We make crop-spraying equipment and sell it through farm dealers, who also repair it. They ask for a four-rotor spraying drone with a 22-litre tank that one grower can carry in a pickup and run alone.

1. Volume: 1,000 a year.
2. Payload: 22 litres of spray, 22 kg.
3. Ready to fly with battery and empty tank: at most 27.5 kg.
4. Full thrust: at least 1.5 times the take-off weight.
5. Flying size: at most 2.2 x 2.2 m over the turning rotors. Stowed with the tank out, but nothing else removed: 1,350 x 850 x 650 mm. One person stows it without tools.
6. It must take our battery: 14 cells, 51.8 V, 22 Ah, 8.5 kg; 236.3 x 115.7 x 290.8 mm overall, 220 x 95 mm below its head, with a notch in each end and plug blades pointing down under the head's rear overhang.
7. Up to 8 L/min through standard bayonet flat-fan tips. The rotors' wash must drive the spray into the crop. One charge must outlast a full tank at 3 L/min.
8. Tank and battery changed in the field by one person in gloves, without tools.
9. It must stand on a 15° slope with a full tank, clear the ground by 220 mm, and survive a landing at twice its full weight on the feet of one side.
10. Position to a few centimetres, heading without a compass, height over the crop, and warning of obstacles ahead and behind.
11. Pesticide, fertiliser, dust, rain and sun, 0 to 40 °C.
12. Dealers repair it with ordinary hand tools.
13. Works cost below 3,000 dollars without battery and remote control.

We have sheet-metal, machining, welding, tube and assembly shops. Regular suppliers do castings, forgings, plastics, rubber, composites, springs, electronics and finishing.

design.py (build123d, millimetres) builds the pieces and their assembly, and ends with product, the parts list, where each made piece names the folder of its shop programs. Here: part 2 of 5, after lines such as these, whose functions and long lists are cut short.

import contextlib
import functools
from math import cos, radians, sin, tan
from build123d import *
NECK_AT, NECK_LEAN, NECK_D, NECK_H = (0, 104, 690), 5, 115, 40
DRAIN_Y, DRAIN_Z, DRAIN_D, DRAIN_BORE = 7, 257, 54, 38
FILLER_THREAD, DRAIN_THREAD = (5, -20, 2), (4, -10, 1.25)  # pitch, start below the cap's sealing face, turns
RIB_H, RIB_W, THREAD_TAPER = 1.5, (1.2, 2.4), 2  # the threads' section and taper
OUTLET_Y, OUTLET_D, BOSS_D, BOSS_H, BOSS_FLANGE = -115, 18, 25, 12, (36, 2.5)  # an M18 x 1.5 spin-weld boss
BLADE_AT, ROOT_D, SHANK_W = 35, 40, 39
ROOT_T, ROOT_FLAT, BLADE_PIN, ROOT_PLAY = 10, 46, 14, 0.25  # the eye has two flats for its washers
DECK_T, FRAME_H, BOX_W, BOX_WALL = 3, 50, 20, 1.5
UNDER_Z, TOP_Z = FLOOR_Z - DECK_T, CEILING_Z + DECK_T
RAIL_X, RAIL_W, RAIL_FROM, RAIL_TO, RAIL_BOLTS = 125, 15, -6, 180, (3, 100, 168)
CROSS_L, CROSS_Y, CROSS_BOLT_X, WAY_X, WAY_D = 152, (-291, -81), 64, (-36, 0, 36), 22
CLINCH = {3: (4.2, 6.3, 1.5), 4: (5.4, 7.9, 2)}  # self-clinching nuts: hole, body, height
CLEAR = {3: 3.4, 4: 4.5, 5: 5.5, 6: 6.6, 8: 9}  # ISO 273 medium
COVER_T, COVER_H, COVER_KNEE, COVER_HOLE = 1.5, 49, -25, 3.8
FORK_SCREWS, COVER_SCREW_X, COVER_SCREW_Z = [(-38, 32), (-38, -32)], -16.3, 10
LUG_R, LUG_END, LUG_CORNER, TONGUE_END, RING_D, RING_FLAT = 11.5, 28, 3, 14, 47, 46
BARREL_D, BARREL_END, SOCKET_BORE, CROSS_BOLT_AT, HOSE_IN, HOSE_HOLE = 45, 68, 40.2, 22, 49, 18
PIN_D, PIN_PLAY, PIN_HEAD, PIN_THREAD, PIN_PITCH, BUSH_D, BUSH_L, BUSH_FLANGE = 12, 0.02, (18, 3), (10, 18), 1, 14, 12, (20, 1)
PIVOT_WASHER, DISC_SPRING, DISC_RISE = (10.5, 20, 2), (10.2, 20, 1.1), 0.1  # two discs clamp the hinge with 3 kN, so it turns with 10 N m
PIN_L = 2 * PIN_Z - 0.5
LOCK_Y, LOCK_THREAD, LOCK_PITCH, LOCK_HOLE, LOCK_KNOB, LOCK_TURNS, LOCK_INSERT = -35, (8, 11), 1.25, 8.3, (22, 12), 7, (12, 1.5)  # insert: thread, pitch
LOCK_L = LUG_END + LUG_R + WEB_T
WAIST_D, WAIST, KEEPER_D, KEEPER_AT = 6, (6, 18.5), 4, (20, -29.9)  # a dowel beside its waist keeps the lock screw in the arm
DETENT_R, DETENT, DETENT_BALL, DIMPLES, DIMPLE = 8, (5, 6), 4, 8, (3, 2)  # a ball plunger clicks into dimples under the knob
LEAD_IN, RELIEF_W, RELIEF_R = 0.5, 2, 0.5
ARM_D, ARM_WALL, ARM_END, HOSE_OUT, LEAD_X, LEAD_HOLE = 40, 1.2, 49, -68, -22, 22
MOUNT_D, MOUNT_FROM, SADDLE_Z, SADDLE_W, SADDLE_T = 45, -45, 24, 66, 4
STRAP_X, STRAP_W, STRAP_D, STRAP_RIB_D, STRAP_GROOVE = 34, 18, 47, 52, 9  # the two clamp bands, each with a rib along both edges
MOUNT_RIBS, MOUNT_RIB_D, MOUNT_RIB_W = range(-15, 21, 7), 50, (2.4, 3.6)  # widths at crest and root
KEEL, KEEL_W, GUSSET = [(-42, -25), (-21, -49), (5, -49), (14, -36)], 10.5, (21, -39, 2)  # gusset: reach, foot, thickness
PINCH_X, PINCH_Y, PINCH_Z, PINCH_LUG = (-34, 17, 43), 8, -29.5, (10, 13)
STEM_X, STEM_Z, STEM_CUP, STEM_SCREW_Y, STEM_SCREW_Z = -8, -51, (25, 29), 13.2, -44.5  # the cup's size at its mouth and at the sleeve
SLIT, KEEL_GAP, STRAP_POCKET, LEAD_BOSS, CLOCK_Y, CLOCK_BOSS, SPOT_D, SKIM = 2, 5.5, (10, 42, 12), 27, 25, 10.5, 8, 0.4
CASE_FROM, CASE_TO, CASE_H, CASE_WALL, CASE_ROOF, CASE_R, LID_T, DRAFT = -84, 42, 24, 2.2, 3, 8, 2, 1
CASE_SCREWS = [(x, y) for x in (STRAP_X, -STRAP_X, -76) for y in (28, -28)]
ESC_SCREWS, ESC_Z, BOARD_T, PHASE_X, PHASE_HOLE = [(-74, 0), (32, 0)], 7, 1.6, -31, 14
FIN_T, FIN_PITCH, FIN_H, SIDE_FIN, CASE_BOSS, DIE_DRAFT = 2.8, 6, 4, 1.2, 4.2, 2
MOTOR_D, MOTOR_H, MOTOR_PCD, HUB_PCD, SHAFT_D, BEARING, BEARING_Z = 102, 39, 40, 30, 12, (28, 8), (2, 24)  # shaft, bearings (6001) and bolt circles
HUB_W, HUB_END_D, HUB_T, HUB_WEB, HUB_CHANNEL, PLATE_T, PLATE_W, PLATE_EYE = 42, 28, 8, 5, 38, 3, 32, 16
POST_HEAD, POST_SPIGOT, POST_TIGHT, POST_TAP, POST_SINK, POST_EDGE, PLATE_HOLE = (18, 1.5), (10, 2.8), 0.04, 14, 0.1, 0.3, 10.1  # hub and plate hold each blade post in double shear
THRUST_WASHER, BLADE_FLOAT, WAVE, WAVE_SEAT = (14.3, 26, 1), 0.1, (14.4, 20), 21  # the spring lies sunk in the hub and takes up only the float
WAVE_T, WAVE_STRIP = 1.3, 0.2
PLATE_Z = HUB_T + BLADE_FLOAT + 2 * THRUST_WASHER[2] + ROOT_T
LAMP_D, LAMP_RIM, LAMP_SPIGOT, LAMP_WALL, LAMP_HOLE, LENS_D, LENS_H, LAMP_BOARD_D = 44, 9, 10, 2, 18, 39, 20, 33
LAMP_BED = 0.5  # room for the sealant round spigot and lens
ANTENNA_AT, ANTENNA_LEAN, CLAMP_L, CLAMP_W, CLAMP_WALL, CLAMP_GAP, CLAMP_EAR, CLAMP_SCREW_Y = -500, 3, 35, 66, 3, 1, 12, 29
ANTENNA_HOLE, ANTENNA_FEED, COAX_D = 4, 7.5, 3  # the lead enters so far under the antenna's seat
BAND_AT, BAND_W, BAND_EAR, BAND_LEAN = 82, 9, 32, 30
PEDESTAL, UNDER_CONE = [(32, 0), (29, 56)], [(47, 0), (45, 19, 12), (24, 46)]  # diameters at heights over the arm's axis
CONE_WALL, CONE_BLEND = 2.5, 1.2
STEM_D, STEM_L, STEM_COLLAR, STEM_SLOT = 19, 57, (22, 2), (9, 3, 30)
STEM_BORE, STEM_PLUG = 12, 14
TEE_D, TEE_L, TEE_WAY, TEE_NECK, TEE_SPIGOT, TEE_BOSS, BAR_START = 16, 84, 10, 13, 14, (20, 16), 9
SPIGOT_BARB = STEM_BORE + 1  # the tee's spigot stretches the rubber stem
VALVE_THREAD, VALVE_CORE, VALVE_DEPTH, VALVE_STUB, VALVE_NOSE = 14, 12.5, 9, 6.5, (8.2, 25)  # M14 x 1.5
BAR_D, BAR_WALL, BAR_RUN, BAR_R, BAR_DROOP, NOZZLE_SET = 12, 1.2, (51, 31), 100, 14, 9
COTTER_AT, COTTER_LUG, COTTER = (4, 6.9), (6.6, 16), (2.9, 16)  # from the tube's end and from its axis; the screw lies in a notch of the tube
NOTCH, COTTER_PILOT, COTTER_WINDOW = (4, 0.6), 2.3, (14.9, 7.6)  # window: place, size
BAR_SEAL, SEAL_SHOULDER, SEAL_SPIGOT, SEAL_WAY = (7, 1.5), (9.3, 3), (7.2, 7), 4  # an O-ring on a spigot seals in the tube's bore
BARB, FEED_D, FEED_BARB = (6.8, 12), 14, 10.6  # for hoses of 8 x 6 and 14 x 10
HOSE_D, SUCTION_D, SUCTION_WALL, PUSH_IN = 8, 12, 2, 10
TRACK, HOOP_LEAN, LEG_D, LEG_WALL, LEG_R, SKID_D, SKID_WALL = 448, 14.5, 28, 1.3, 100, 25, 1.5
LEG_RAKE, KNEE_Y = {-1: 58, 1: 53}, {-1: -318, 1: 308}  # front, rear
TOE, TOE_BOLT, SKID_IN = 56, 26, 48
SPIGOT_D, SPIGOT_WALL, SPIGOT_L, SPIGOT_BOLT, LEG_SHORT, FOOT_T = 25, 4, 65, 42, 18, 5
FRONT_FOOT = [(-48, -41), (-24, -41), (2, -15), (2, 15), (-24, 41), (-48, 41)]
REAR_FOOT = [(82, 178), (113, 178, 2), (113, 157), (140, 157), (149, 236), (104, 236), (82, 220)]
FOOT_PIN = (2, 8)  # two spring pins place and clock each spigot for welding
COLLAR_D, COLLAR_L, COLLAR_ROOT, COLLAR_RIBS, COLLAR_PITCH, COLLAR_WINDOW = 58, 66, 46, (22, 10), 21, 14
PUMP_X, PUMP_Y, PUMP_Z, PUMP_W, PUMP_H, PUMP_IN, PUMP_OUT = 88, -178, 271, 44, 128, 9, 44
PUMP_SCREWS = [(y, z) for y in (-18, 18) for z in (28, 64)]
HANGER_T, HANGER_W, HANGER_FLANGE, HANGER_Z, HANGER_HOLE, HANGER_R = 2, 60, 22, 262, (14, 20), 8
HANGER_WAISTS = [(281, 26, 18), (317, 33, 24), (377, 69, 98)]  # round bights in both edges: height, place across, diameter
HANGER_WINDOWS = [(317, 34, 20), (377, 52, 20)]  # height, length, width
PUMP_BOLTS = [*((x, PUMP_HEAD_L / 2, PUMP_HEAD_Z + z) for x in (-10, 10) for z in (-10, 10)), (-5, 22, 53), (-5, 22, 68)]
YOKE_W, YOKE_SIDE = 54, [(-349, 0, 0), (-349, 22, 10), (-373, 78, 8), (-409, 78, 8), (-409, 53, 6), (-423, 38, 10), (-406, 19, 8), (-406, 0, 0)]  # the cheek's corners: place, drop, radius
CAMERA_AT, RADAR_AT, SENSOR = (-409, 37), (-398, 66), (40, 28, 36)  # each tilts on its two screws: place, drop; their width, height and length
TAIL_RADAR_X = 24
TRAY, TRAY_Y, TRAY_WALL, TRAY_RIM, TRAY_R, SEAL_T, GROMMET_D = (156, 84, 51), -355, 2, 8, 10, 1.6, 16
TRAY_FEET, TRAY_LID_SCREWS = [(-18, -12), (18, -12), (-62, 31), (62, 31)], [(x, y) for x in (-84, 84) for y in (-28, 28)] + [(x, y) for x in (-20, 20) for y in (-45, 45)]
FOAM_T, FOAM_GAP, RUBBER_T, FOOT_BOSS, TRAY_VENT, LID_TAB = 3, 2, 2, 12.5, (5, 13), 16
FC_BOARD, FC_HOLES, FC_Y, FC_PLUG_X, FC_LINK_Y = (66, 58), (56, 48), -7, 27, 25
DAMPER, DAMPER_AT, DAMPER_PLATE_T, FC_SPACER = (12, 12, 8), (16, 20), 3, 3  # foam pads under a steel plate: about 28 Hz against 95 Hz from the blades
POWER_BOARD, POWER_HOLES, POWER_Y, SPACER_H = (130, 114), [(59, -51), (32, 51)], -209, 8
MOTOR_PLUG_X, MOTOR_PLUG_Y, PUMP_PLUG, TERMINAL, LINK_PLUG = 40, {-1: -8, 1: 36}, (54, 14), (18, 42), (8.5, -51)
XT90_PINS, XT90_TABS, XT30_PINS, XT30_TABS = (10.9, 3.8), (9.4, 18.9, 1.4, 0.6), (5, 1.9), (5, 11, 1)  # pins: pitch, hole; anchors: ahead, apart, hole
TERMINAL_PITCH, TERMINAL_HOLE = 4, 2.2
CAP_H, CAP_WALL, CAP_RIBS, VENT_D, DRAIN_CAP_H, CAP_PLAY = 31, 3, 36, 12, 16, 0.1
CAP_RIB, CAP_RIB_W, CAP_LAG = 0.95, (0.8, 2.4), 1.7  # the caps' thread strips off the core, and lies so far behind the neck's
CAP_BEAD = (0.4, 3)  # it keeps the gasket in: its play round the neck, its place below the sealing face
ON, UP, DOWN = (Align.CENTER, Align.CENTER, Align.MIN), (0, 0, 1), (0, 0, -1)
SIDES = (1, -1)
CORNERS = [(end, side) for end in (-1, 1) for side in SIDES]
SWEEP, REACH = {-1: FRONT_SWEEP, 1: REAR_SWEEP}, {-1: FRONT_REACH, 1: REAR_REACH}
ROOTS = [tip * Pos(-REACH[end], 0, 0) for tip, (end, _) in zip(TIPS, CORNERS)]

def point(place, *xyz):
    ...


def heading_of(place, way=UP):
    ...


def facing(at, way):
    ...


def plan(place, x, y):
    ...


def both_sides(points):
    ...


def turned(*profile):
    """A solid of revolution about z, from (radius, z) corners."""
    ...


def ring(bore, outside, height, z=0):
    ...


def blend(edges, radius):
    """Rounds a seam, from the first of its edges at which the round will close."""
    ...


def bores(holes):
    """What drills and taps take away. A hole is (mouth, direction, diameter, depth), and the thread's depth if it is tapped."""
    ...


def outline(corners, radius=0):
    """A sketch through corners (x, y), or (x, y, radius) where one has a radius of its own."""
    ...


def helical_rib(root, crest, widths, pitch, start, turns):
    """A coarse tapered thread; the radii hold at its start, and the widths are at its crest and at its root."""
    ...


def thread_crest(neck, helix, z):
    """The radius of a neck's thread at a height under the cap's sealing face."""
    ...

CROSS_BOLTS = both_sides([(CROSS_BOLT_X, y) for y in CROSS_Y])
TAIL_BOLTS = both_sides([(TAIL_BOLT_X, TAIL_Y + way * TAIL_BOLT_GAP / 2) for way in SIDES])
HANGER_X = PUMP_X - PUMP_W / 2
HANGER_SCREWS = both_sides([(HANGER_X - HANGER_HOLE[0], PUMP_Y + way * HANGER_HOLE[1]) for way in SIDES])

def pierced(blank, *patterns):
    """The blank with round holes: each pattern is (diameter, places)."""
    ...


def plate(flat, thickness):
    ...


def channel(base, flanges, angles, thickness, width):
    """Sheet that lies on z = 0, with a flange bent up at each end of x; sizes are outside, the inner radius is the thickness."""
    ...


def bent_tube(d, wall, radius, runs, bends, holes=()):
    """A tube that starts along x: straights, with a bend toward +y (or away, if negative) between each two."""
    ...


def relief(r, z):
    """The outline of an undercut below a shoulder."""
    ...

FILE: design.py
def make_pivot_pin():
    r, (head, high), (thread, long), c = (PIN_D - PIN_PLAY) / 2, PIN_HEAD, PIN_THREAD, LEAD_IN
    return turned((0, high), (head / 2, high), (head / 2, 0), *relief(r - 0.7, 0), (r, -RELIEF_W), (r, c - PIN_L), (r - c, -PIN_L), *relief(thread / 2 - 0.7, -PIN_L),
                  (thread / 2, -PIN_L - RELIEF_W), (thread / 2, 0.8 - PIN_L - long), (thread / 2 - 0.8, -PIN_L - long), (0, -PIN_L - long))


LOCK_DIMPLES = [(point(Rot(0, 0, k * 360 / DIMPLES), DETENT_R, 0, 0), UP, *DIMPLE) for k in range(DIMPLES)]


def make_lock_screw():
    """It lies along the arm, and draws the socket's lug onto a steel insert in the fork's web."""
    r, long, waist, (knob, high) = LOCK_THREAD[0] / 2, LOCK_THREAD[1], WAIST_D / 2, LOCK_KNOB
    grooves = [corner for start, end in (WAIST, (LOCK_L - long - RELIEF_W, LOCK_L - long)) for corner in ((r, -start), (waist, -start, RELIEF_R), (waist, -end, RELIEF_R), (r, -end))]
    with BuildPart() as lock:
        add(turned((0, high), (knob / 2, high), (knob / 2, LEAD_IN), (knob / 2 - LEAD_IN, 0), (r, 0), *grooves, (r, 1 - LOCK_L), (r - 1, -LOCK_L), (0, -LOCK_L)))
        add(bores(LOCK_DIMPLES), mode=Mode.SUBTRACT)
    return lock.part


# Arm and drive unit

def straight_tube(d, wall, start, end, holes):
    with BuildPart() as tube:
        with BuildSketch(Plane.YZ.offset(start)):
            Circle(d / 2)
            Circle(d / 2 - wall, mode=Mode.SUBTRACT)
        extrude(amount=end - start)
        add(bores(holes), mode=Mode.SUBTRACT)
    return tube.part


def arm_start(end):
    return TONGUE_END + 2 - REACH[end]


def arm_holes(end):
    holes = [(CROSS_BOLT_AT - REACH[end], way, CLEAR[4]) for way in SIDES] + [(HOSE_IN - REACH[end], -1, HOSE_HOLE), (HOSE_OUT, -1, HOSE_HOLE), (LEAD_X, 1, LEAD_HOLE)]
    clock = ((STEM_X, ARM_D / 2 + 0.1, 0), (0, -1, 0), 4.2, 15)  # a screw's tip keeps the mount upright
    return [((x, 0, way * (ARM_D / 2 + 0.1)), (0, 0, -way), d, 15) for x, way, d in holes] + [clock]


def make_front_arm():
    return straight_tube(ARM_D, ARM_WALL, arm_start(-1), ARM_END, arm_holes(-1))


def make_rear_arm():
    return straight_tube(ARM_D, ARM_WALL, arm_start(1), ARM_END, arm_holes(1))


MOUNT_SEATS = [*((x, PINCH_Y, PINCH_Z) for x in PINCH_X), (STEM_X, STEM_SCREW_Y, STEM_SCREW_Z), (STEM_X, CLOCK_Y, 0)]
MOUNT_HOLES = ([((x, y, SADDLE_Z), DOWN, CLEAR[4], 1.5 * SADDLE_T) for x, y in CASE_SCREWS[:4]] + [((LEAD_X, 0, SADDLE_Z), DOWN, LEAD_HOLE, 18), (MOUNT_SEATS[-1], (0, -1, 0), 4, 13, 9)]
               + [hole for (x, y, z), d in zip(MOUNT_SEATS, (4, 4, 4, 3)) for hole in (((x, y, z), (0, -1, 0), CLEAR[d], y + SLIT / 2), ((x, -y - 2, z), (0, 1, 0), d, y + 6, y + 3))])


def mount_sleeve(top):
    crest, root = MOUNT_RIB_W
    r, high = MOUNT_D / 2, MOUNT_RIB_D / 2
    ribs = [corner for x in MOUNT_RIBS for corner in ((r, x - root / 2, 0.8), (high, x - crest / 2, 0.6), (high, x + crest / 2, 0.6), (r, x + root / 2, 0.8))]
    with BuildPart() as sleeve:
        add(turned((0, MOUNT_FROM), (r, MOUNT_FROM), *ribs, (r, ARM_END), (0, ARM_END)), rotation=(0, 90, 0))
        split(bisect_by=Plane.XY.offset(top), keep=Keep.BOTTOM)
    return sleeve.part


def strap_flanks():
    """A clamp band's width: it has draft upward and downward from the arm's axis."""
    lean = SADDLE_W * tan(radians(DIE_DRAFT + DRAFT))
    with BuildPart() as flanks:
        with BuildSketch(Plane.XZ):
            add(outline([(way * (STRAP_W / 2 - abs(k) * lean), way * k * SADDLE_W) for way in SIDES for k in (-1, 0, 1)]))
        extrude(amount=SADDLE_W, both=True)
    return flanks.part


def mount_strap(top):
    """A clamp band: a U round the arm with a rib along both edges, and an ear on each side for the controller's case."""
    def horseshoe(d):
        spread = tan(radians(DIE_DRAFT))
        with BuildSketch(Plane.YZ) as section:
            with BuildLine():
                bow = CenterArc((0, 0), d / 2, 180 + DIE_DRAFT, 180 - 2 * DIE_DRAFT)
                wide = (bow @ 1).X + (top - (bow @ 1).Y) * spread
                Polyline(bow @ 1, (wide, top), (-wide, top), bow @ 0)
            make_face()
        return section.sketch

    seat, (long, wide, deep) = SADDLE_Z - SADDLE_T, STRAP_POCKET
    with BuildPart() as strap:
        extrude(horseshoe(STRAP_RIB_D), amount=STRAP_W, both=True)
        with BuildSketch(Plane.XY.offset(seat)):
            Rectangle(STRAP_GROOVE, SADDLE_W)
        extrude(amount=-STRAP_RIB_D, taper=-DRAFT, mode=Mode.SUBTRACT)
        extrude(horseshoe(STRAP_D), amount=STRAP_W, both=True)
        with BuildSketch(Plane.XY.offset(top)):
            Rectangle(2 * STRAP_W, SADDLE_W)
        extrude(amount=seat - top, taper=DIE_DRAFT)
        add(strap_flanks(), mode=Mode.INTERSECT)
        with BuildSketch(Plane.XY.offset(top)):
            RectangleRounded(long, wide, 2)
        extrude(amount=SADDLE_Z - deep - top, taper=DIE_DRAFT + DRAFT, mode=Mode.SUBTRACT)
    return strap.part


def hanging(plane, corners, thickness):
    """A web under the mount's sleeve, so thick at its foot and thicker by its draft above."""
    foot = min(z for _, z, *_ in corners)
    with BuildPart() as web:
        with BuildSketch(Plane.XY.offset(foot - 1)):
            Rectangle(*((thickness, 2 * SADDLE_W) if plane == Plane.YZ else (2 * SADDLE_W, thickness)))
        extrude(amount=-foot, taper=-DIE_DRAFT)
        with BuildSketch(plane):
            add(outline(corners))
        extrude(amount=SADDLE_W, both=True, mode=Mode.INTERSECT)
    return web.part


def mount_body(top=SADDLE_Z):
    """The casting without its bore: a ribbed sleeve with two clamp bands, three pinch lugs, and a tapered bracket that ends in the stem's cup."""
    (wide, high), (reach, foot, thick), (mouth, root), within, lean = PINCH_LUG, GUSSET, STEM_CUP, -ARM_D / 4, 1
    lug = lambda x, z: [(x - wide / 2 - lean, within), (x - wide / 2, z, 4), (x + wide / 2, z, 4), (x + wide / 2 + lean, within)]
    with BuildPart() as mount:
        add(mount_sleeve(top))
        with GridLocations(2 * STRAP_X, 0, 2, 1):
            add(mount_strap(top))
        with Locations((LEAD_X, 0, top)):
            add(post(LEAD_BOSS, -top / 2, DIE_DRAFT))
        add(hanging(Plane.XZ, [(KEEL[0][0] - lean / 2, within), *KEEL, (KEEL[-1][0] + lean, within)], KEEL_W))
        add([hanging(Plane.XZ, lug(x, PINCH_Z - high / 2), 2 * (PINCH_Y + SKIM)) for x in PINCH_X])
        with Locations((STEM_X, 0)):
            add(turned((0, STEM_Z), (mouth / 2, STEM_Z, 1), (root / 2, within), (0, within)))
            add(hanging(Plane.YZ, [(-reach - lean, within / 2), (-reach, KEEL[0][1]), (-mouth / 2, foot), (mouth / 2, foot), (reach, KEEL[0][1]), (reach + lean, within / 2)], thick))
            add(hanging(Plane.XZ, lug(0, STEM_Z + 1), 2 * (STEM_SCREW_Y + SKIM)))
            add(ring(0, CLOCK_BOSS, CLOCK_Y + 1), rotation=(-90, 0, 0))
        for way in SIDES:  # draft on the boss's face
            with Locations(Pos(STEM_X, CLOCK_Y + 2 * SKIM) * Rot(way * DIE_DRAFT, 0, 0)):
                Box(STRAP_W, STRAP_W, STRAP_W, align=(Align.CENTER, Align.MIN, Align.CENTER), mode=Mode.SUBTRACT)
        with Locations((STEM_X, 0, STEM_Z)):
            add(post(STEM_D, -STEM_Z - MOUNT_D / 2, -DIE_DRAFT), mode=Mode.SUBTRACT)
        with BuildSketch(Plane.XY.offset(STEM_Z)):  # the gap between the two cheeks
            Rectangle(3 * ARM_END, KEEL_GAP)
        extrude(amount=SKIM - STEM_Z - MOUNT_D / 2, taper=DIE_DRAFT, mode=Mode.SUBTRACT)
    return mount.part


def make_motor_mount():
    with BuildPart() as mount:
        add(mount_body())
        Cylinder(ARM_D / 2, 3 * ARM_END, rotation=(0, 90, 0), mode=Mode.SUBTRACT)
        with Locations((0, 0, STEM_Z)):
            Box(3 * ARM_END, SLIT, -2 * STEM_Z, mode=Mode.SUBTRACT)
        add([rod(SPOT_D, SADDLE_Z, seat, (0, 1, 0)) for seat in MOUNT_SEATS], mode=Mode.SUBTRACT)
        for hole in bores(MOUNT_HOLES):
            add(hole, mode=Mode.SUBTRACT)
    return mount.part


def square_on(circle):
    return [(circle / 2 * cos(radians(a)), circle / 2 * sin(radians(a))) for a in range(45, 360, 90)]


def case_plan(inset=0):
    with BuildSketch() as sketch:
        with Locations(((CASE_FROM + CASE_TO) / 2, 0)):
            RectangleRounded(CASE_TO - CASE_FROM - 2 * inset, SADDLE_W - 2 * inset, CASE_R - inset)
    return sketch.sketch


def post(d, height, draft=DRAFT):
    """A boss or a core pin that is d across at z = 0 and widens by its draft toward z = height."""
    return turned((0, 0), (d / 2, 0), (d / 2 + abs(height) * tan(radians(draft)), height), (0, height))


def case_room(height):
    """The room for the controller, between the bosses of the lid's screws."""
    wall, boss = SADDLE_W / 2 - CASE_WALL, CASE_SCREWS[0][1] - CASE_BOSS
    outer, middle, inner = (x for x, _ in CASE_SCREWS[::2])
    half = [(CASE_TO - CASE_WALL, boss)]
    for start, end in ((outer, middle), (middle, inner)):
        half += [(start - CASE_BOSS, boss), (start - CASE_BOSS, wall), (end + CASE_BOSS, wall), (end + CASE_BOSS, boss)]
    half.append((CASE_FROM + CASE_WALL, boss))
    with BuildPart() as room:
        extrude(outline(half + [(x, -y) for x, y in half[::-1]]), amount=height, taper=DIE_DRAFT)
        fillet(room.edges().filter_by_position(Axis.Z, 1, height - 1), CASE_ROOF)
        fillet(room.edges().group_by(Axis.Z)[-1], 0.8)
    return room.part


CASE_HOLES = [((x, y, 0), UP, 4, 16, 12) for x, y in CASE_SCREWS] + [((x, y, ESC_Z + BOARD_T), UP, 3, 11, 8) for x, y in ESC_SCREWS]


def case_body():
    inside = CASE_H - CASE_ROOF
    with BuildPart() as case:
        extrude(case_plan(), amount=CASE_H, taper=DIE_DRAFT)
        fillet(case.edges().group_by(Axis.Z)[-1], 2)
        with BuildSketch():  # cooling ribs down both sides
            with Locations(((CASE_FROM + CASE_TO) / 2, 0)), GridLocations(FIN_PITCH, 0, 18, 1):
                Rectangle(FIN_T, SADDLE_W + 2 * SIDE_FIN)
        extrude(amount=inside, taper=DIE_DRAFT)
        with BuildSketch(Plane.XY.offset(CASE_H)):  # fins in the downwash beside the motor
            with Locations(((CASE_FROM - MOTOR_D / 2) / 2, 0)), GridLocations(0, FIN_PITCH, 1, 9):
                Rectangle(-CASE_FROM - MOTOR_D / 2 - CASE_R, FIN_T)
        extrude(amount=FIN_H, taper=DIE_DRAFT)
        add(case_room(inside), mode=Mode.SUBTRACT)
        with Locations(*[(x, y, ESC_Z + BOARD_T) for x, y in ESC_SCREWS]):
            add(post(6, inside - ESC_Z - BOARD_T, DIE_DRAFT))
        with Locations(*square_on(MOTOR_PCD)):
            Hole(CLEAR[4] / 2)
        with Locations((PHASE_X, 0)):
            Hole(PHASE_HOLE / 2)
    return case.part


def make_controller_case():
    with BuildPart() as case:
        add(case_body())
        add(bores(CASE_HOLES), mode=Mode.SUBTRACT)
    return case.part


def case_lid_flat():  # it closes on the case's milled rim with a film of liquid gasket
    return pierced(case_plan(), (CLEAR[4], CASE_SCREWS), (LEAD_HOLE, [(LEAD_X, 0)]))


def make_case_lid():
    return plate(case_lid_flat(), LID_T)


def lozenge(width):
    """Round ends about the blade pivots, tangent to a round middle."""
    s = (width - HUB_END_D) / 2 / BLADE_AT
    c = (1 - s * s) ** 0.5
    with BuildSketch() as sketch:
        add(outline([(width / 2 / s, 0, HUB_END_D / 2), (0, width / 2 / c, width / 2), (-width / 2 / s, 0, HUB_END_D / 2), (0, -width / 2 / c, width / 2)]))
    return sketch.sketch


BLADE_PIVOTS = both_sides([(BLADE_AT, 0)])


def make_propeller_hub():
    with BuildPart() as hub:
        extrude(pierced(lozenge(HUB_W), (SHAFT_D, [(0, 0)]), (CLEAR[4], square_on(HUB_PCD)), (BLADE_PIN, BLADE_PIVOTS)), amount=HUB_T, dir=UP)
        with Locations((0, 0, HUB_WEB)):
            Box(HUB_CHANNEL, 2 * HUB_W, HUB_T, align=ON, mode=Mode.SUBTRACT)
        with Locations(*[(x, y, HUB_T) for x, y in BLADE_PIVOTS]):
            Hole(WAVE_SEAT / 2, WAVE_T - BLADE_FLOAT)
        with Locations(*BLADE_PIVOTS):
            Hole((POST_HEAD[0] + LEAD_IN) / 2, POST_HEAD[1] + POST_SINK)
    return hub.part


POST_TOP = PLATE_Z + POST_SPIGOT[1]


def make_blade_post():
    """Pressed up through the hub; the blade turns on it, and the hub plate is screwed down on its shoulder."""
    r, head, neck, seat, c = (BLADE_PIN + POST_TIGHT) / 2, POST_HEAD[0] / 2, POST_SPIGOT[0] / 2, POST_SINK + POST_HEAD[1], POST_EDGE
    return turned((2.5, POST_SINK), (head, POST_SINK), (head, seat), (r, seat), (r, PLATE_Z - c), (r - c, PLATE_Z), (neck, PLATE_Z), (neck, POST_TOP - c), (neck - c, POST_TOP),
                  (3, POST_TOP), (3, POST_TOP - POST_TAP), (2.5, POST_TOP - POST_TAP))


def hub_plate_flat(hole=PLATE_HOLE):
    return pierced(lozenge(PLATE_W), (PLATE_EYE, [(0, 0)]), (hole, BLADE_PIVOTS))


def make_hub_plate():
    return plate(hub_plate_flat(), PLATE_T)


def make_lamp_holder():
    spigot, seat, w, lean = ARM_D / 2 - ARM_WALL - LAMP_BED, LENS_D / 2 + LAMP_BED, LAMP_WALL, 0.1
    return turned((LAMP_HOLE / 2, 0), (spigot - w, 0, w / 2), (spigot - w + lean, -LAMP_SPIGOT), (spigot - lean, -LAMP_SPIGOT), (spigot, 0, LAMP_BED), (LAMP_D / 2, 0),
                  (LAMP_D / 2 - 2 * lean, LAMP_RIM), (seat + lean, LAMP_RIM), (seat, w, LAMP_BED), (LAMP_HOLE / 2, w))


def lens_body(inset=0):
    with BuildPart() as dome:
        with BuildSketch():
            Circle(LENS_D / 2 - inset)
        extrude(amount=LENS_H - inset, taper=DRAFT)
        fillet(dome.edges().group_by(Axis.Z)[-1], 0.6 * LENS_H - inset)
    return dome.part


def make_lamp_lens():
    with BuildPart() as lens:
        add(lens_body())
        add(lens_body(LAMP_WALL), mode=Mode.SUBTRACT)
    return lens.part


def cone_body(cone, inset=0):
    *flank, (tip, height) = cone
    return turned((0, CLAMP_GAP / 2), *[(d / 2 - inset, max(z - inset / 5, CLAMP_GAP / 2), *rest) for d, z, *rest in flank], (tip / 2 - 0.8 * inset, height - inset, 2 * CONE_BLEND - inset / 2), (0, height - inset))

def moulded_clamp(cone):
    """A hollow cone with two ears that straddles the arm; a slender one stands on half a ring."""
    with BuildPart() as clamp:
        if slender := cone[0][0] < ARM_D:
            with BuildSketch(Plane.XY.offset(CLAMP_GAP / 2)):
                Rectangle(CLAMP_L, CLAMP_W)
            extrude(amount=ARM_D, taper=DRAFT)
            Cylinder(ARM_D / 2 + CONE_WALL, 2 * CLAMP_L, rotation=(0, 90, 0), mode=Mode.INTERSECT)
        add(cone_body(cone))
        if slender:
            blend(clamp.edges(Select.NEW), CONE_BLEND)
        with BuildSketch(Plane.XY.offset(CLAMP_GAP / 2)):
            RectangleRounded(CLAMP_EAR, CLAMP_W + 1, 5)
        extrude(amount=CLAMP_WALL, taper=DRAFT)
        blend(clamp.edges(Select.NEW).group_by(Axis.Z)[-1], CONE_BLEND)
        Cylinder(ARM_D / 2, 2 * CLAMP_L, rotation=(0, 90, 0), mode=Mode.SUBTRACT)
        add(cone_body(cone, CONE_WALL), mode=Mode.SUBTRACT)
        Hole(CLEAR[6] / 2)
        with GridLocations(0, 2 * CLAMP_SCREW_Y, 1, 2):
            Hole(CLEAR[3] / 2)
    return clamp.part


def feed_hole(cone):
    (root, low, *_), (tip, height) = cone[-2:]
    flank = (tip + (root - tip) * ANTENNA_FEED / (height - low)) / 2
    return [((-flank - 1, 0, height - ANTENNA_FEED), (1, 0, 0), ANTENNA_HOLE, 4 * CONE_WALL)]


def antenna_clamp(cone):
    with BuildPart() as clamp:
        add(moulded_clamp(cone))
        add(bores(feed_hole(cone)), mode=Mode.SUBTRACT)
    return clamp.part


def make_antenna_pedestal():
    return antenna_clamp(PEDESTAL)


def make_antenna_cone():
    return antenna_clamp(UNDER_CONE)


BAND_SCREW, BAND_LUG = BAND_EAR - BAND_W / 2, CLAMP_GAP + CLAMP_WALL
BAND_HOLES = [((BAND_LUG, BAND_SCREW, 0), (-1, 0, 0), CLEAR[3], 3 * BAND_LUG)]


def moulded_band():
    """A split ring that holds both antenna leads in a channel under the rear arm, so that the tube needs no hole for them."""
    with BuildPart() as band:
        with BuildSketch():
            Circle(ARM_D / 2 + CLAMP_WALL)
            Rectangle(2 * BAND_LUG, BAND_EAR, align=(Align.CENTER, Align.MIN))
            with Locations((0, -ARM_D / 2)):
                RectangleRounded(2 * (COAX_D + CLAMP_WALL) + 1, 2 * (COAX_D + CLAMP_WALL) + 1, CLAMP_WALL)
                RectangleRounded(2 * COAX_D + 1, 2 * COAX_D + 1, 1, mode=Mode.SUBTRACT)
            Circle(ARM_D / 2, mode=Mode.SUBTRACT)
            Rectangle(2 * CLAMP_GAP, BAND_EAR, align=(Align.CENTER, Align.MIN), mode=Mode.SUBTRACT)
        extrude(amount=BAND_W / 2, both=True, taper=0.6 * DRAFT)
    return band.part


def make_cable_band():
    with BuildPart() as band:
        add(moulded_band())
        add(bores(BAND_HOLES), mode=Mode.SUBTRACT)
    return band.part


# Spray bar

def make_nozzle_stem():
    """Its plug sits in the mount's cup, where a cross screw holds it."""
    (collar, deep), (wide, top, bottom), r = STEM_COLLAR, STEM_SLOT, STEM_D / 2
    with BuildPart() as stem:
        add(post(STEM_D, STEM_PLUG, -DIE_DRAFT))
        add(turned((0, 0), (collar / 2, 0), (collar / 2, -deep), (r, -2 * deep), (r, -STEM_L), (STEM_BORE / 2, -STEM_L), (STEM_BORE / 2, -deep), (0, -deep)))
        with BuildSketch(Plane.YZ):  # the hose comes in here
            with Locations((0, -(top + bottom) / 2)):
                SlotOverall(bottom - top, wide, rotation=90)
        extrude(amount=-STEM_D, mode=Mode.SUBTRACT)
        with Locations(Plane.XZ), Locations((0, STEM_SCREW_Z - STEM_Z)):
            Hole(CLEAR[3] / 2)
    return stem.part


def bar_seat(depth, way, reach=0):
    """The room for a bar tube's end round the seal's spigot, and the way through the spigot; z = 0 is the seat's floor."""
    (shoulder, low), (spigot, high), seat, lean = SEAL_SHOULDER, SEAL_SPIGOT, BAR_D / 2 + 0.1, tan(radians(0.6 * DRAFT))
    return turned((0, -way), (SEAL_WAY / 2 - (way + high) * lean, -way), (SEAL_WAY / 2, high), (spigot / 2 - (high - low) * lean, high), (spigot / 2, low, 0.4), (shoulder / 2 - low * lean, low),
                  (shoulder / 2, 0), (seat, 0), (seat + (depth + reach) * lean, depth + reach), (0, depth + reach))


def tee_cores(mouth_d, reach=0):
    """The tee's ways: the well of the anti-drip valve (M14 x 1.5), whose nose seals in the inlet; the barb's bore; and one to each bar tube."""
    top, foot = TEE_NECK + TEE_SPIGOT, -TEE_BOSS[1]
    roof, tip = TEE_WAY / 2 + 0.4, top + BARB[1]
    side = Pos(0, 0, BAR_START) * bar_seat(TEE_L / 2 - BAR_START, BAR_START, 1 + reach)
    well = turned((0, top - 2), (VALVE_NOSE[0] / 2 - 0.2, top - 2), (VALVE_NOSE[0] / 2 + 0.1, roof), (roof, roof), (VALVE_CORE / 2, -3), (VALVE_CORE / 2, foot + VALVE_DEPTH + 0.5),
                  (mouth_d / 2, foot + VALVE_DEPTH), (mouth_d / 2, foot - 1 - reach), (0, foot - 1 - reach))
    return [well, turned((0, top - 3), (1.85, top - 3), (2, tip), (2, tip + 1 + reach), (0, tip + 1 + reach)), Rot(0, 90, 0) * side, Rot(0, -90, 0) * side]


def cotter_lug(span):
    d, long = COTTER_LUG
    with BuildPart() as lug:
        with BuildSketch(Plane.XZ):
            SlotCenterToCenter(span, d + LEAD_IN)
        extrude(amount=long / 2, both=True, taper=DIE_DRAFT)
    return lug.part


def cotter_windows():
    """They part each of the tee's lugs into two ears, between which the screw crosses the tube."""
    with BuildPart() as windows:
        with BuildSketch(Plane.XY.offset(-TEE_BOSS[1])), GridLocations(2 * COTTER_WINDOW[0], 0, 2, 1):
            RectangleRounded(COTTER_WINDOW[1], COTTER_WINDOW[1], 1)
        extrude(amount=TEE_BOSS[1] - BAR_D / 3, taper=DRAFT)
        Cylinder(BAR_D / 2 - LEAD_IN, TEE_L, rotation=(0, 90, 0), mode=Mode.SUBTRACT)
    return windows.part


TEE_COTTERS = [(side * (BAR_START + COTTER_AT[0]), 0, -COTTER_AT[1]) for side in SIDES]
TEE_HOLES = [((x, -COTTER_LUG[1] / 2, z), (0, 1, 0), COTTER_PILOT, COTTER_LUG[1] + 2) for x, _, z in TEE_COTTERS]


def barbs(d, start, length):
    """The outline of a hose tail with two barbs."""
    r, step = d / 2, length / 8
    teeth = [corner for k in (2, 5) for corner in ((r, start + k * step), (r - 0.4, start + (k + 1) * step), (r, start + (k + 1) * step))]
    return [(r, start), *teeth, (r, start + 7 * step), (r - 0.4, start + length)]


def bar_tee(mouth_d):
    top, (boss, deep) = TEE_NECK + TEE_SPIGOT, TEE_BOSS
    with BuildPart() as tee:
        Cylinder(TEE_D / 2, TEE_L, rotation=(0, 90, 0))
        add(turned((0, -deep), (boss / 2, -deep), (boss / 2, -5), (TEE_D / 2 + 0.5, -2), (TEE_D / 2 - 0.7, TEE_NECK), *barbs(SPIGOT_BARB, TEE_NECK, TEE_SPIGOT),
                   *barbs(BARB[0], top, BARB[1]), (0, top + BARB[1])))
        add(Pos(0, 0, -COTTER_AT[1]) * cotter_lug(2 * TEE_COTTERS[0][0]))
        add(cotter_windows(), mode=Mode.SUBTRACT)
        for way in tee_cores(mouth_d):
            add(way, mode=Mode.SUBTRACT)
    return tee.part


def make_bar_tee():
    with BuildPart() as tee:
        add(bar_tee(VALVE_THREAD))
        add(bores(TEE_HOLES), mode=Mode.SUBTRACT)
    return tee.part


BAR_TIP = Pos(BAR_RUN[0], BAR_R) * Rot(0, 0, BAR_DROOP) * Pos(BAR_RUN[1], -BAR_R)
BAR_ENDS = [Pos(), BAR_TIP * Rot(0, 0, 180)]  # x points into the tube
BAR_NOTCHES = [end * Pos(COTTER_AT[0], (BAR_D + NOTCH[0]) / 2 - NOTCH[1]) for end in BAR_ENDS]


def make_bar_tube():
    with BuildPart() as tube:
        add(bent_tube(BAR_D, BAR_WALL, BAR_R, BAR_RUN, [BAR_DROOP]))
        with Locations(*BAR_NOTCHES):
            Cylinder(NOTCH[0] / 2, BAR_D, mode=Mode.SUBTRACT)
    return tube.part


# Landing gear

def leg_run(end):
    """From the bend to the underside of the foot plate."""
    rise = (UNDER_Z - FOOT_T - COLLAR_D / 2) / cos(radians(HOOP_LEAN))
    return (rise - LEG_R * (1 + cos(radians(LEG_RAKE[end])))) / sin(radians(LEG_RAKE[end]))


def leg_top(end):
    """In the leg's own frame: z up the leg, x square to its hoop."""
    return Pos(TOE, LEG_R) * Rot(0, 0, 180 - LEG_RAKE[end]) * Plane((leg_run(end), -LEG_R, 0), x_dir=UP, z_dir=(1, 0, 0)).location


def leg_place(end, side):
    up = Vector(-side * sin(radians(HOOP_LEAN)), 0, cos(radians(HOOP_LEAN)))
    return Plane((side * TRACK / 2, KNEE_Y[end] - end * TOE, COLLAR_D / 2), x_dir=(0, end, 0), z_dir=Vector(0, end, 0).cross(up)).location


def leg_holes(end):
    mouth = LEG_D / 2 + 0.1
    return [((TOE_BOLT, -mouth, 0), (0, 1, 0), CLEAR[4], LEG_D + 3), (point(leg_top(end), mouth, 0, -SPIGOT_BOLT), DOWN, CLEAR[4], LEG_D + 3)]


def leg(end):
    return bent_tube(LEG_D, LEG_WALL, LEG_R, [TOE, leg_run(end) - LEG_SHORT], [180 - LEG_RAKE[end]], leg_holes(end))


def make_front_leg():
    return leg(-1)


def make_rear_leg():
    return leg(1)


SKID_L = KNEE_Y[1] - KNEE_Y[-1] - 2 * (TOE - SKID_IN)
SKID_HOLES = [((x, -SKID_D / 2 - 0.1, 0), (0, 1, 0), CLEAR[4], SKID_D + 3) for x in (SKID_IN - TOE_BOLT, SKID_L - SKID_IN + TOE_BOLT)]


def make_skid():
    return straight_tube(SKID_D, SKID_WALL, 0, SKID_L, SKID_HOLES)


SPIGOT_HOLES = [((way * SPIGOT_D / 2, 0, -SPIGOT_BOLT), (-way, 0, 0), 4, 10, 6.5) for way in SIDES]


def spigot_mitre(end, side):
    """The foot plate's upward direction, in the leg spigot's own frame."""
    return heading_of((leg_place(end, side) * leg_top(end)).inverse())


def spigot_pins(end, side):
    """Where the two pins stand on the mitre's short axis, pointing into the foot plate."""
    up = spigot_mitre(end, side)
    return [facing(up.cross(Vector(UP)).normalized() * way * (SPIGOT_D - SPIGOT_WALL) / 2, up) for way in SIDES]


def spigot_pin_holes(end, side):
    return [(pin.position, heading_of(pin, DOWN), FOOT_PIN[0], FOOT_PIN[1] / 2 + 1) for pin in spigot_pins(end, side)]


def foot_holes(end):
    top = (ROOTS[0].inverse() if end < 0 else Pos()) * leg_place(end, 1) * leg_top(end)
    return [((*plan(top * pin, 0, 0), FOOT_T), DOWN, FOOT_PIN[0] + 0.1, FOOT_T + 2) for pin in spigot_pins(end, 1)]


def leg_spigot(end, side):
    with BuildPart() as spigot:
        add(ring(SPIGOT_D - 2 * SPIGOT_WALL, SPIGOT_D, 2 * SPIGOT_L, -SPIGOT_L), rotation=(0, 0, 90))
        split(bisect_by=Plane((0, 0, 0), z_dir=spigot_mitre(end, side)), keep=Keep.BOTTOM)
        add(bores(SPIGOT_HOLES + spigot_pin_holes(end, side)), mode=Mode.SUBTRACT)
    return spigot.part


def make_leg_spigot_front_left():
    return leg_spigot(-1, 1)


def make_leg_spigot_front_right():
    return leg_spigot(-1, -1)


def make_leg_spigot_rear_left():
    return leg_spigot(1, 1)


def make_leg_spigot_rear_right():
    return leg_spigot(1, -1)


def front_leg_plate_flat():
    return pierced(outline(FRONT_FOOT, 6), (CLEAR[5], FORK_SCREWS))


def rear_leg_plate_flat():
    return pierced(outline(REAR_FOOT, 6), (CLEAR[5], [*TAIL_BOLTS[:2], (RAIL_X, RAIL_BOLTS[2])]))


def leg_plate(flat, end):
    with BuildPart() as foot:
        extrude(flat, amount=FOOT_T, dir=UP)
        add(bores(foot_holes(end)), mode=Mode.SUBTRACT)
    return foot.part


def make_front_leg_plate():
    return leg_plate(front_leg_plate_flat(), -1)


def make_rear_leg_plate():
    return leg_plate(rear_leg_plate_flat(), 1)


def make_skid_collar():
    with BuildPart() as collar:
        with BuildSketch(Plane.XZ):
            RectangleRounded(COLLAR_L, COLLAR_ROOT, 4)
            RectangleRounded(COLLAR_RIBS[0], COLLAR_D, 4)
            with GridLocations(2 * COLLAR_PITCH, 0, 2, 1):
                RectangleRounded(COLLAR_RIBS[1], COLLAR_D, 4)
            with Locations((0, LEG_D / 2 - 0.5)):  # stretched over the leg
                Rectangle(2 * COLLAR_L, COLLAR_D, align=(Align.CENTER, Align.MIN), mode=Mode.INTERSECT)
        revolve(axis=Axis.X)
        with Locations(Plane.XZ):
            Hole(COLLAR_WINDOW / 2)
    return collar.part


# Pump and radar brackets

HANGER_H = UNDER_Z - HANGER_Z
HANGER_WEB_HOLES = [(CLEAR[4], [(PUMP_Z + z - HANGER_Z - HANGER_H / 2, y) for y, z in PUMP_SCREWS]), (SUCTION_D + 2, [(PUMP_Z + PUMP_IN - HANGER_Z - HANGER_H / 2, 0)])]
YOKE_FEET, YOKE_SEATS = [(x, TRAY_Y + y) for x, y in TRAY_FEET[:2]], {1: 0, -1: COVER_T}


def hanger_cuts():
    """What is cut from the pump bracket's web: holes, windows, and the bights that waist it."""
    middle = HANGER_Z + HANGER_H / 2
    with BuildSketch() as cuts:
        for d, places in [*HANGER_WEB_HOLES, *((d, [(z - middle, way * y) for way in SIDES]) for z, y, d in HANGER_WAISTS)]:
            with Locations(*places):
                Circle(d / 2)
        for z, long, wide in HANGER_WINDOWS:
            with Locations((z - middle, 0)):
                SlotOverall(long, wide)
    return cuts.sketch


def make_pump_bracket():
    with BuildPart() as bracket:
        add(channel(HANGER_H, (HANGER_FLANGE, HANGER_FLANGE), (90, 90), HANGER_T, HANGER_W))
        extrude(hanger_cuts(), amount=HANGER_T, dir=UP, mode=Mode.SUBTRACT)
        with Locations(Plane.YZ), Locations(*[(way * HANGER_HOLE[1], HANGER_HOLE[0]) for way in SIDES]):
            Hole(CLEAR[4] / 2)
        fillet(bracket.edges().filter_by(Axis.X).group_by(Axis.Z)[-1], HANGER_R)
        fillet([e for e in bracket.edges().filter_by(Axis.Z) if e.center().Z < HANGER_T and abs(e.center().Y) > HANGER_W / 2 - LEAD_IN], HANGER_T)
    return bracket.part


def radar_bracket(side):
    """One cheek of the sensors' yoke; its foot reaches across both screws, where the two feet lie on each other."""
    t, half, seat, toe, drop = COVER_T, YOKE_W / 2, YOKE_SEATS[side], 2 * COVER_T - YOKE_W / 2, max(z for _, z, _ in YOKE_SIDE)
    section = [(toe, seat, 0), (half, seat, 2 * t), (half, drop, 0), (half - t, drop, 0), (half - t, seat + t, t), (toe, seat + t, 0)]
    with BuildPart() as bracket:
        with BuildSketch(Plane.XZ.offset(-YOKE_SIDE[2][0])):
            add(outline([(-side * x, z, r) for x, z, r in section]))
        extrude(amount=drop, both=True)
        with BuildSketch(Plane.YZ):
            add(pierced(outline(YOKE_SIDE), (CLEAR[3], [CAMERA_AT, RADAR_AT])))
        extrude(amount=YOKE_W, both=True, mode=Mode.INTERSECT)
        with Locations(*YOKE_FEET):
            Hole(2)
    return bracket.part


def make_radar_bracket_left():
    return radar_bracket(1)


def make_radar_bracket_right():
    return radar_bracket(-1)


def make_suction_tube():
    return ring(SUCTION_D - 2 * SUCTION_WALL, SUCTION_D, HANGER_X)


# Tank caps

def screw_cap(neck, height, ribs, vent, helix):
    """Its origin is the middle of the face that presses the gasket; the skirt hangs down."""
    (pitch, start, turns), (bead, low) = helix, CAP_BEAD
    skirt, outside = Plane.XY.offset(CAP_WALL - height), neck / 2 + RIB_H + CAP_WALL
    wall = lambda z: (thread_crest(neck, helix, z) + CAP_PLAY, z)
    root, first = wall(start - CAP_LAG)
    with BuildPart() as cap:
        with BuildSketch(skirt):
            Circle(outside)
        extrude(amount=height, taper=0.6 * DRAFT)
        fillet(cap.edges().group_by(Axis.Z)[-1], CAP_WALL)
        with Locations(skirt), PolarLocations(outside - 0.4, ribs, 180 / ribs):
            Cone(1.7, 1.3, height - CAP_WALL - 1, align=ON)
        add(turned((0, 0), (*wall(0), 0.6), wall(1.2 - low), (neck / 2 + bead, -low, 0.6), wall(-1.2 - low), wall(-height), (0, -height)), mode=Mode.SUBTRACT)
        add(helical_rib(root + LEAD_IN, root - CAP_RIB, CAP_RIB_W, pitch, first, turns - 0.2))
        if vent:
            Hole(vent / 2)
    return cap.part


FILLER_CAP, DRAIN_CAP = (NECK_D, CAP_H, CAP_RIBS, VENT_D), (DRAIN_D, DRAIN_CAP_H, CAP_RIBS // 3, 0)


def make_filler_cap():
    return screw_cap(*FILLER_CAP, FILLER_THREAD)


def make_drain_cap():
    return screw_cap(*DRAIN_CAP, DRAIN_THREAD)


def gasket_flat(outside, bore):
    with BuildSketch() as gasket:
        Circle(outside / 2)
        Circle(bore / 2, mode=Mode.SUBTRACT)
    return gasket.sketch


GASKETS = {"filler": (NECK_D + 2, NECK_D - 12), "drain": (DRAIN_D + 2, DRAIN_D - 12), "outlet": (OUTLET_D + 6, OUTLET_D + 0.2)}


def make_filler_gasket():
    return plate(gasket_flat(*GASKETS["filler"]), RUBBER_T)


def make_drain_gasket():
    return plate(gasket_flat(*GASKETS["drain"]), RUBBER_T)


def make_outlet_gasket():
    return plate(gasket_flat(*GASKETS["outlet"]), RUBBER_T)


# Electronics tray

def tray_rim():
    with BuildSketch() as rim:
        RectangleRounded(TRAY[0] + 3 * TRAY_RIM, TRAY[1] + 2 * TRAY_RIM, TRAY_R)
    return rim.sketch


def tray_body(inset=0):
    with BuildPart() as body:
        with BuildSketch(Plane.XY.offset(TRAY[2])):
            RectangleRounded(TRAY[0] - 2 * inset, TRAY[1] - 2 * inset, TRAY_R - inset)
        extrude(amount=inset - TRAY[2], taper=DRAFT)
        fillet(body.edges().group_by(Axis.Z)[0], 1.5 * TRAY_WALL - inset)
    return body.part


FC_SCREWS = both_sides([(FC_HOLES[0] / 2, way * FC_HOLES[1] / 2) for way in SIDES])
LID_BOLTS = [(x, y - TRAY_Y) for x, y in CROSS_BOLTS[::2]]
TRAY_HOLES = [((x, TRAY[1] / 2, FRAME_H / 2), (0, -1, 0), GROMMET_D, 9) for x in WAY_X]


def moulded_tray():
    with BuildPart() as tray:
        add(tray_body())
        with BuildSketch(Plane.XY.offset(TRAY[2])):
            add(tray_rim())
        extrude(amount=-TRAY_WALL - 0.5)
        blend(tray.edges(Select.NEW), TRAY_WALL / 2)
        add(tray_body(TRAY_WALL), mode=Mode.SUBTRACT)
        with Locations(*[(x, y, TRAY[2] - 9) for x, y in TRAY_LID_SCREWS]):
            add(post(7, 8))
            Cone(1.05, 1.25, 20, mode=Mode.SUBTRACT)
        with Locations(*TRAY_FEET):  # blind from below, so that the floor stays tight
            add(Pos(0, 0, FOOT_BOSS) * post(7, 1 - FOOT_BOSS))
            Cone(1.45, 1.35, FOOT_BOSS - 1.5, align=ON, mode=Mode.SUBTRACT)
    return tray.part


def make_electronics_tray():
    with BuildPart() as tray:
        add(moulded_tray())
        add(bores(TRAY_HOLES), mode=Mode.SUBTRACT)
    return tray.part


def tray_lid_flat():
    """Two tabs tie the tray to the top deck, which stiffens the tongue under it; the hole in the middle lets the barometer breathe."""
    with BuildSketch() as lid:
        add(tray_rim())
        with Locations(*[(x, y - LID_TAB) for x, y in LID_BOLTS]):
            RectangleRounded(2 * LID_TAB - 4, 3 * LID_TAB, 6)
    return pierced(lid.sketch, (CLEAR[3], TRAY_LID_SCREWS), (CLEAR[5], LID_BOLTS), (TRAY_VENT[0], [(0, 0)]))


def tray_gasket_flat():
    with BuildSketch() as gasket:
        add(pierced(tray_rim(), (CLEAR[3], TRAY_LID_SCREWS)))
        RectangleRounded(TRAY[0] - 2 * TRAY_WALL, TRAY[1] - 2 * TRAY_WALL, TRAY_R, mode=Mode.SUBTRACT)
    return gasket.sketch


def make_tray_lid():
    return plate(tray_lid_flat(), LID_T)


def make_tray_gasket():
    return plate(tray_gasket_flat(), FOAM_T)


DAMPER_HOLES = [((x, y, DAMPER_PLATE_T), DOWN, 3, DAMPER_PLATE_T + 4, DAMPER_PLATE_T + 1.5) for x, y in FC_SCREWS]


def damper_plate_flat():
    with BuildSketch() as blank:
        RectangleRounded(*FC_BOARD, 4)
    return pierced(blank.sketch, (12, [(x, y - FC_Y) for x, y in TRAY_FEET[:2]]))


def make_damper_plate():
    with BuildPart() as carrier:
        extrude(damper_plate_flat(), amount=DAMPER_PLATE_T, dir=UP)
        add(bores(DAMPER_HOLES), mode=Mode.SUBTRACT)
    return carrier.part


def board(size, holes):
    with BuildPart() as bare:
        with BuildSketch():
            Rectangle(*size)
            with Locations(*holes):
                Circle(1.6, mode=Mode.SUBTRACT)
        extrude(amount=BOARD_T)
    return bare.part


MOTOR_PLUGS = [Pos(side * MOTOR_PLUG_X, MOTOR_PLUG_Y[end]) * Rot(0, 0, 90 - 90 * side) for end, side in CORNERS]  # between the pins, x toward the mouth
PUMP_PLUGS = [Pos(side * PUMP_PLUG[0], PUMP_PLUG[1]) * Rot(0, 0, 90 - 90 * side) for side in SIDES]


def make_power_board():
    with BuildPart() as bare:
        add(board(POWER_BOARD, both_sides(POWER_HOLES)))
        for plugs, ahead, apart, hole in ((MOTOR_PLUGS, 0, *XT90_PINS), (PUMP_PLUGS, 0, *XT30_PINS), (PUMP_PLUGS, *XT30_TABS)):
            with Locations(*plugs), Locations((ahead, 0)), GridLocations(0, apart, 1, 2):
                Hole(hole / 2)
        with BuildSketch(), Locations(*MOTOR_PLUGS), Locations((XT90_TABS[0], 0)), GridLocations(0, XT90_TABS[1], 1, 2):
            SlotOverall(*XT90_TABS[2:])
        extrude(amount=BOARD_T, mode=Mode.SUBTRACT)
        with Locations(*both_sides([TERMINAL])), GridLocations(TERMINAL_PITCH, TERMINAL_PITCH, 3, 3):
            Hole(TERMINAL_HOLE / 2)
    return bare.part


def make_flight_controller():
    return board(FC_BOARD, FC_SCREWS)


def make_lamp_board():
    with BuildPart() as bare:
        Cylinder(LAMP_BOARD_D / 2, BOARD_T, align=ON)
    return bare.part


# Bought parts, to their outside sizes

def screw(head, high, key, d, length, domed=False):
    crown = [(head / 2, 0.15 * high), (0.45 * head, 0.4 * high), (0.35 * head, 0.8 * high), (0.25 * head, high)] if domed else [(head / 2, 0.9 * high), (0.45 * head, high)]
    with BuildPart() as part:
        add(turned((0, -length), (0.38 * d, -length), (d / 2, 0.12 * d - length), (d / 2, 0), (head / 2, 0), *crown, (0, high)))
        with BuildSketch(Plane.XY.offset(high)):
            RegularPolygon(key / 2, 6, major_radius=False)
        extrude(amount=-0.55 * high, mode=Mode.SUBTRACT)
    return part.part


def cap_screw(d, length):
    return screw({3: 5.5, 4: 7, 5: 8.5}[d], d, {3: 2.5, 4: 3, 5: 4}[d], d, length)


def button_screw(d, length):
    return screw(1.9 * d, 0.55 * d, {3: 2, 4: 2.5, 5: 3}[d], d, length, domed=True)


def tapping_screw(d, length):
    return turned((0, -length), (0.1 * d, -length), (d / 2, 0.8 * d - length), (d / 2, 0), (0.95 * d, 0), (0.95 * d, 0.48 * d), (0.62 * d, 0.83 * d), (0, 0.83 * d))


def nut(d, flats, high, collar=0):
    with BuildPart() as part:
        with BuildSketch():
            RegularPolygon(flats / 2, 6, major_radius=False)
        extrude(amount=high)
        if collar:
            Cylinder(0.45 * flats, collar, align=ON)
        Hole(d / 2)
    return part.part


def lock_nut(d):
    return nut(d, *{3: (5.5, 2.4, 4), 4: (7, 3.2, 5), 5: (8, 4.7, 6.2), 10: (16, 8.4, 11.4)}[d])


def case(size, radius, at=(0, 0, 0), edge=0):
    """A box with round upright corners that stands on at."""
    with BuildPart() as box:
        with BuildSketch(Plane(at)):
            RectangleRounded(size[0], size[1], radius)
        extrude(amount=size[2])
        if edge:
            chamfer(box.edges().group_by(Axis.Z)[0] + box.edges().group_by(Axis.Z)[-1], edge)
    return box.part


def unit(solids, hollows=(), threads=()):
    """A bought unit: its solids, less its hollows and its tapped holes."""
    with BuildPart() as part:
        for solid in solids:
            add(solid)
        for hollow in hollows:
            add(hollow, mode=Mode.SUBTRACT)
        for t in threads:
            way = Vector(t["to"]) - Vector(t["from"])
            with Locations(facing(t["from"], way)):
                Cylinder(t["d"] / 2, way.length, align=ON, mode=Mode.ADD if t["male"] else Mode.SUBTRACT)
    return part.part


def thread(d, pitch, start, way, length, male=False):
    return {"male": male, "d": d, "pitch": pitch, "from": tuple(start), "to": tuple(Vector(start) + Vector(way) * length)}


def rod(d, length, at=(0, 0, 0), way=UP, bore=0):
    return facing(at, way) * ring(bore, d, length)


MOTOR_THREADS = [thread(4, 0.7, (x, y, 0), UP, 8.5) for x, y in square_on(MOTOR_PCD)]
BELL_THREADS = [thread(4, 0.7, (x, y, MOTOR_H), DOWN, 6) for x, y in square_on(HUB_PCD)]
PUMP_THREADS = [thread(4, 0.7, (-PUMP_W / 2, y, z), (1, 0, 0), 10) for y, z in PUMP_SCREWS] + [thread(14, 1.5, (PUMP_W / 2, 0, PUMP_OUT), (-1, 0, 0), 11)]
PUMP_BOLT_SEATS = [((x, way * y, z), way) for x, y, z in PUMP_BOLTS for way in SIDES]
PUMP_THREADS += [thread(3, 0.5, at, (0, -way, 0), 7) for at, way in PUMP_BOLT_SEATS]
GROUND_RADAR_THREADS = [thread(4, 0.7, (x, y - PUMP_Y, 0), DOWN, 10) for x, y in HANGER_SCREWS]
SENSOR_THREADS = [thread(3, 0.5, (side * (YOKE_W / 2 - COVER_T), 0, 0), (-side, 0, 0), 8) for side in SIDES]
REAR_RADAR_THREADS = [thread(4, 0.7, (side * TAIL_RADAR_X, 0, 0), UP, 12) for side in SIDES]
STATOR_D, STATOR_Z, STATOR_H, STATOR_HUB, SLOTS, POLES, BELL_WALL, MAGNET_T = 92, 11, 16, 34, 36, 42, 2, 2.5


def motor_base():
    outer, wide = BEARING
    return unit([turned((outer / 2, 0), (44, 0), (44, 2.5), (25, 4), (25, 9.5), (STATOR_HUB / 2, 9.5), (STATOR_HUB / 2, BEARING_Z[1] + wide), (outer / 2, BEARING_Z[1] + wide),
                        (outer / 2, BEARING_Z[1]), (12, BEARING_Z[1]), (12, BEARING_Z[0] + wide), (outer / 2, BEARING_Z[0] + wide))], [rod(PHASE_HOLE, 10, (PHASE_X, 0, 0))], MOTOR_THREADS)


def motor_stator():
    with BuildPart() as stator:
        with BuildSketch(Plane.XY.offset(STATOR_Z)):
            Circle(STATOR_D / 2)
            with PolarLocations(STATOR_D / 2, SLOTS, 180 / SLOTS):
                Rectangle(22, 3, mode=Mode.SUBTRACT)
            Circle(STATOR_HUB / 2, mode=Mode.SUBTRACT)
        extrude(amount=STATOR_H)
    return stator.part


def motor_winding():
    with BuildPart() as winding:
        for z in (STATOR_Z - 3, STATOR_Z + STATOR_H):
            add(ring(54, STATOR_D - 4, 3, z))
        with BuildSketch(Plane.XY.offset(STATOR_Z)), PolarLocations(STATOR_D / 2 - 6.5, SLOTS, 180 / SLOTS):
            Rectangle(8, 2.8)
        extrude(amount=STATOR_H)
    return winding.part


def motor_bell():
    r, shaft = MOTOR_D / 2, SHAFT_D / 2
    with BuildPart() as bell:
        add(turned((0, 0.5), (shaft + 2, 0.5), (shaft + 2, BEARING_Z[0]), (shaft, BEARING_Z[0]), (shaft, MOTOR_H - 7), (shaft + 2, MOTOR_H - 7), (shaft + 2, MOTOR_H - 6), (20, MOTOR_H - 6),
                   (24, MOTOR_H - 3), (r - 6, MOTOR_H - 3), (r - BELL_WALL, MOTOR_H - 6), (r - BELL_WALL, 3), (r - 1, 3), (r, 4), (r, 26), (r - 0.7, 27), (r, 28), (r, MOTOR_H - 4), (r - 4, MOTOR_H),
                   (shaft - 0.02, MOTOR_H), (shaft - 0.02, MOTOR_H + 3), (shaft - LEAD_IN, MOTOR_H + 3.5), (0, MOTOR_H + 3.5)))
        with Locations((0, 0, MOTOR_H - 3)), PolarLocations(r - 3, 14):  # cooling slots round the crown
            Box(10, 13, 2.4, mode=Mode.SUBTRACT)
    return unit([bell.part], threads=BELL_THREADS)


def motor_magnets():
    bore = MOTOR_D - 2 * (BELL_WALL + MAGNET_T)
    with BuildPart() as magnets:
        with BuildSketch(Plane.XY.offset(STATOR_Z)):
            add(gasket_flat(MOTOR_D - 2 * BELL_WALL, bore))
            with PolarLocations(bore / 2, POLES):
                Rectangle(MAGNET_T, 1, mode=Mode.SUBTRACT)
        extrude(amount=STATOR_H)
    return magnets.part


def motor_controller():
    """A board with six pairs of transistors under a heat spreader that reaches the case's roof, and two capacitors."""
    roof = CASE_H - CASE_ROOF - ESC_Z
    switches = [case((7, 9, 2.4), 0.5, (x, y, BOARD_T)) for x in (-64, -55, -46) for y in (-16.5, -5.5, 5.5, 16.5)]
    capacitors = [rod(9, 22, (-8, y, BOARD_T + 4.3), (1, 0, 0)) for y in (-5, 5)]
    return unit([case((116, 45, BOARD_T), 3, (-21, 0, 0)), *switches, case((27, 44, roof - BOARD_T - 2.4), 2, (-55, 0, BOARD_T + 2.4)), *capacitors, case((9, 9, 1.5), 0.5, (22, 13, BOARD_T))],
                [rod(3.2, BOARD_T, (x, y, 0)) for x, y in ESC_SCREWS])


def blade_screw():
    return unit([screw(10.5, 3.3, 4, 6, 12, domed=True), rod(13.6, 1.2)])


def clinch_nut(d):
    hole, body, high = CLINCH[d]
    return unit([ring(d, body, high), ring(d, hole, -0.9)])


def dowel(d, length):
    r, c = d / 2, d / 10
    return turned((0, 0), (r - c, 0), (r, c), (r, length - c), (r - c, length), (0, length))


def flanged_bush(over=0):
    bore, r, (flange, high) = PIN_D / 2 + 0.01, (BUSH_D + over) / 2, BUSH_FLANGE
    return turned((bore, -BUSH_L), (r - 0.3, -BUSH_L), (r, 0.8 - BUSH_L), (r, 0), (flange / 2, 0), (flange / 2, high - 0.3), (flange / 2 - 0.3, high), (bore, high))


def disc_springs():
    bore, outside, thick = DISC_SPRING
    return turned((outside / 2, 0), (outside / 2, 2 * thick), (bore / 2 + 1, 2 * thick + DISC_RISE), (bore / 2, 2 * thick + DISC_RISE), (bore / 2, DISC_RISE), (outside / 2 - 1, 0))

BALL_SUNK = (DETENT_BALL ** 2 - DIMPLE[0] ** 2) ** 0.5 / 2


def detent_sleeve():  # its spring is not drawn
    (d, long), bore = DETENT, DETENT_BALL / 2 + 0.03
    return turned((0, -long), (d / 2 - 0.2, -long), (d / 2 - 0.03, 0.4 - long), (d / 2 - 0.03, -0.1), (bore, -0.1), (bore, 0.5 - long), (0, 0.5 - long))


def detent_ball():
    with BuildPart() as ball:
        with Locations((0, 0, -BALL_SUNK)):
            Sphere(DETENT_BALL / 2)
    return ball.part


def wave_spring(bore, outside):  # at its fitted height; the waves are drawn as flat turns with crests between them
    rise, middle = (WAVE_T - WAVE_STRIP) / 2, (bore + outside) / 4
    crests = [Rot(0, 0, 60 * k) * rod((outside - bore) / 3, rise, (middle, 0, k % 2 * rise)) for k in range(6)]
    return unit([*[ring(bore, outside, WAVE_STRIP, k * rise) for k in range(3)], *crests])


def nozzle_body():
    inlet, seat = Rot(0, BAR_DROOP - 90, 0) * Pos(0, 0, NOZZLE_SET), 16
    cotter = inlet * Pos(COTTER_AT[1], 0, COTTER_AT[0])
    return unit([turned((0, 8), (6, 8), (8.5, 6), (8.5, -8), (7, -10), (7, -12), (9, -13), (9, -29), (0, -29)), inlet * ring(0, TEE_D - 0.6, NOZZLE_SET + seat, -NOZZLE_SET),
                 cotter * Pos(-2, 0) * cotter_lug(4), rod(4, 22, (-11, 0, -20), (1, 0, 0))],
                [inlet * bar_seat(seat, NOZZLE_SET, 1), rod(8, 33, (0, 0, -29)), cotter * rod(COTTER_PILOT, COTTER_LUG[1], (0, -COTTER_LUG[1] / 2, 0), (0, 1, 0))])


def o_ring(bore, cord):
    with BuildPart() as seal:
        Torus((bore + cord) / 2, cord / 2)
    return seal.part
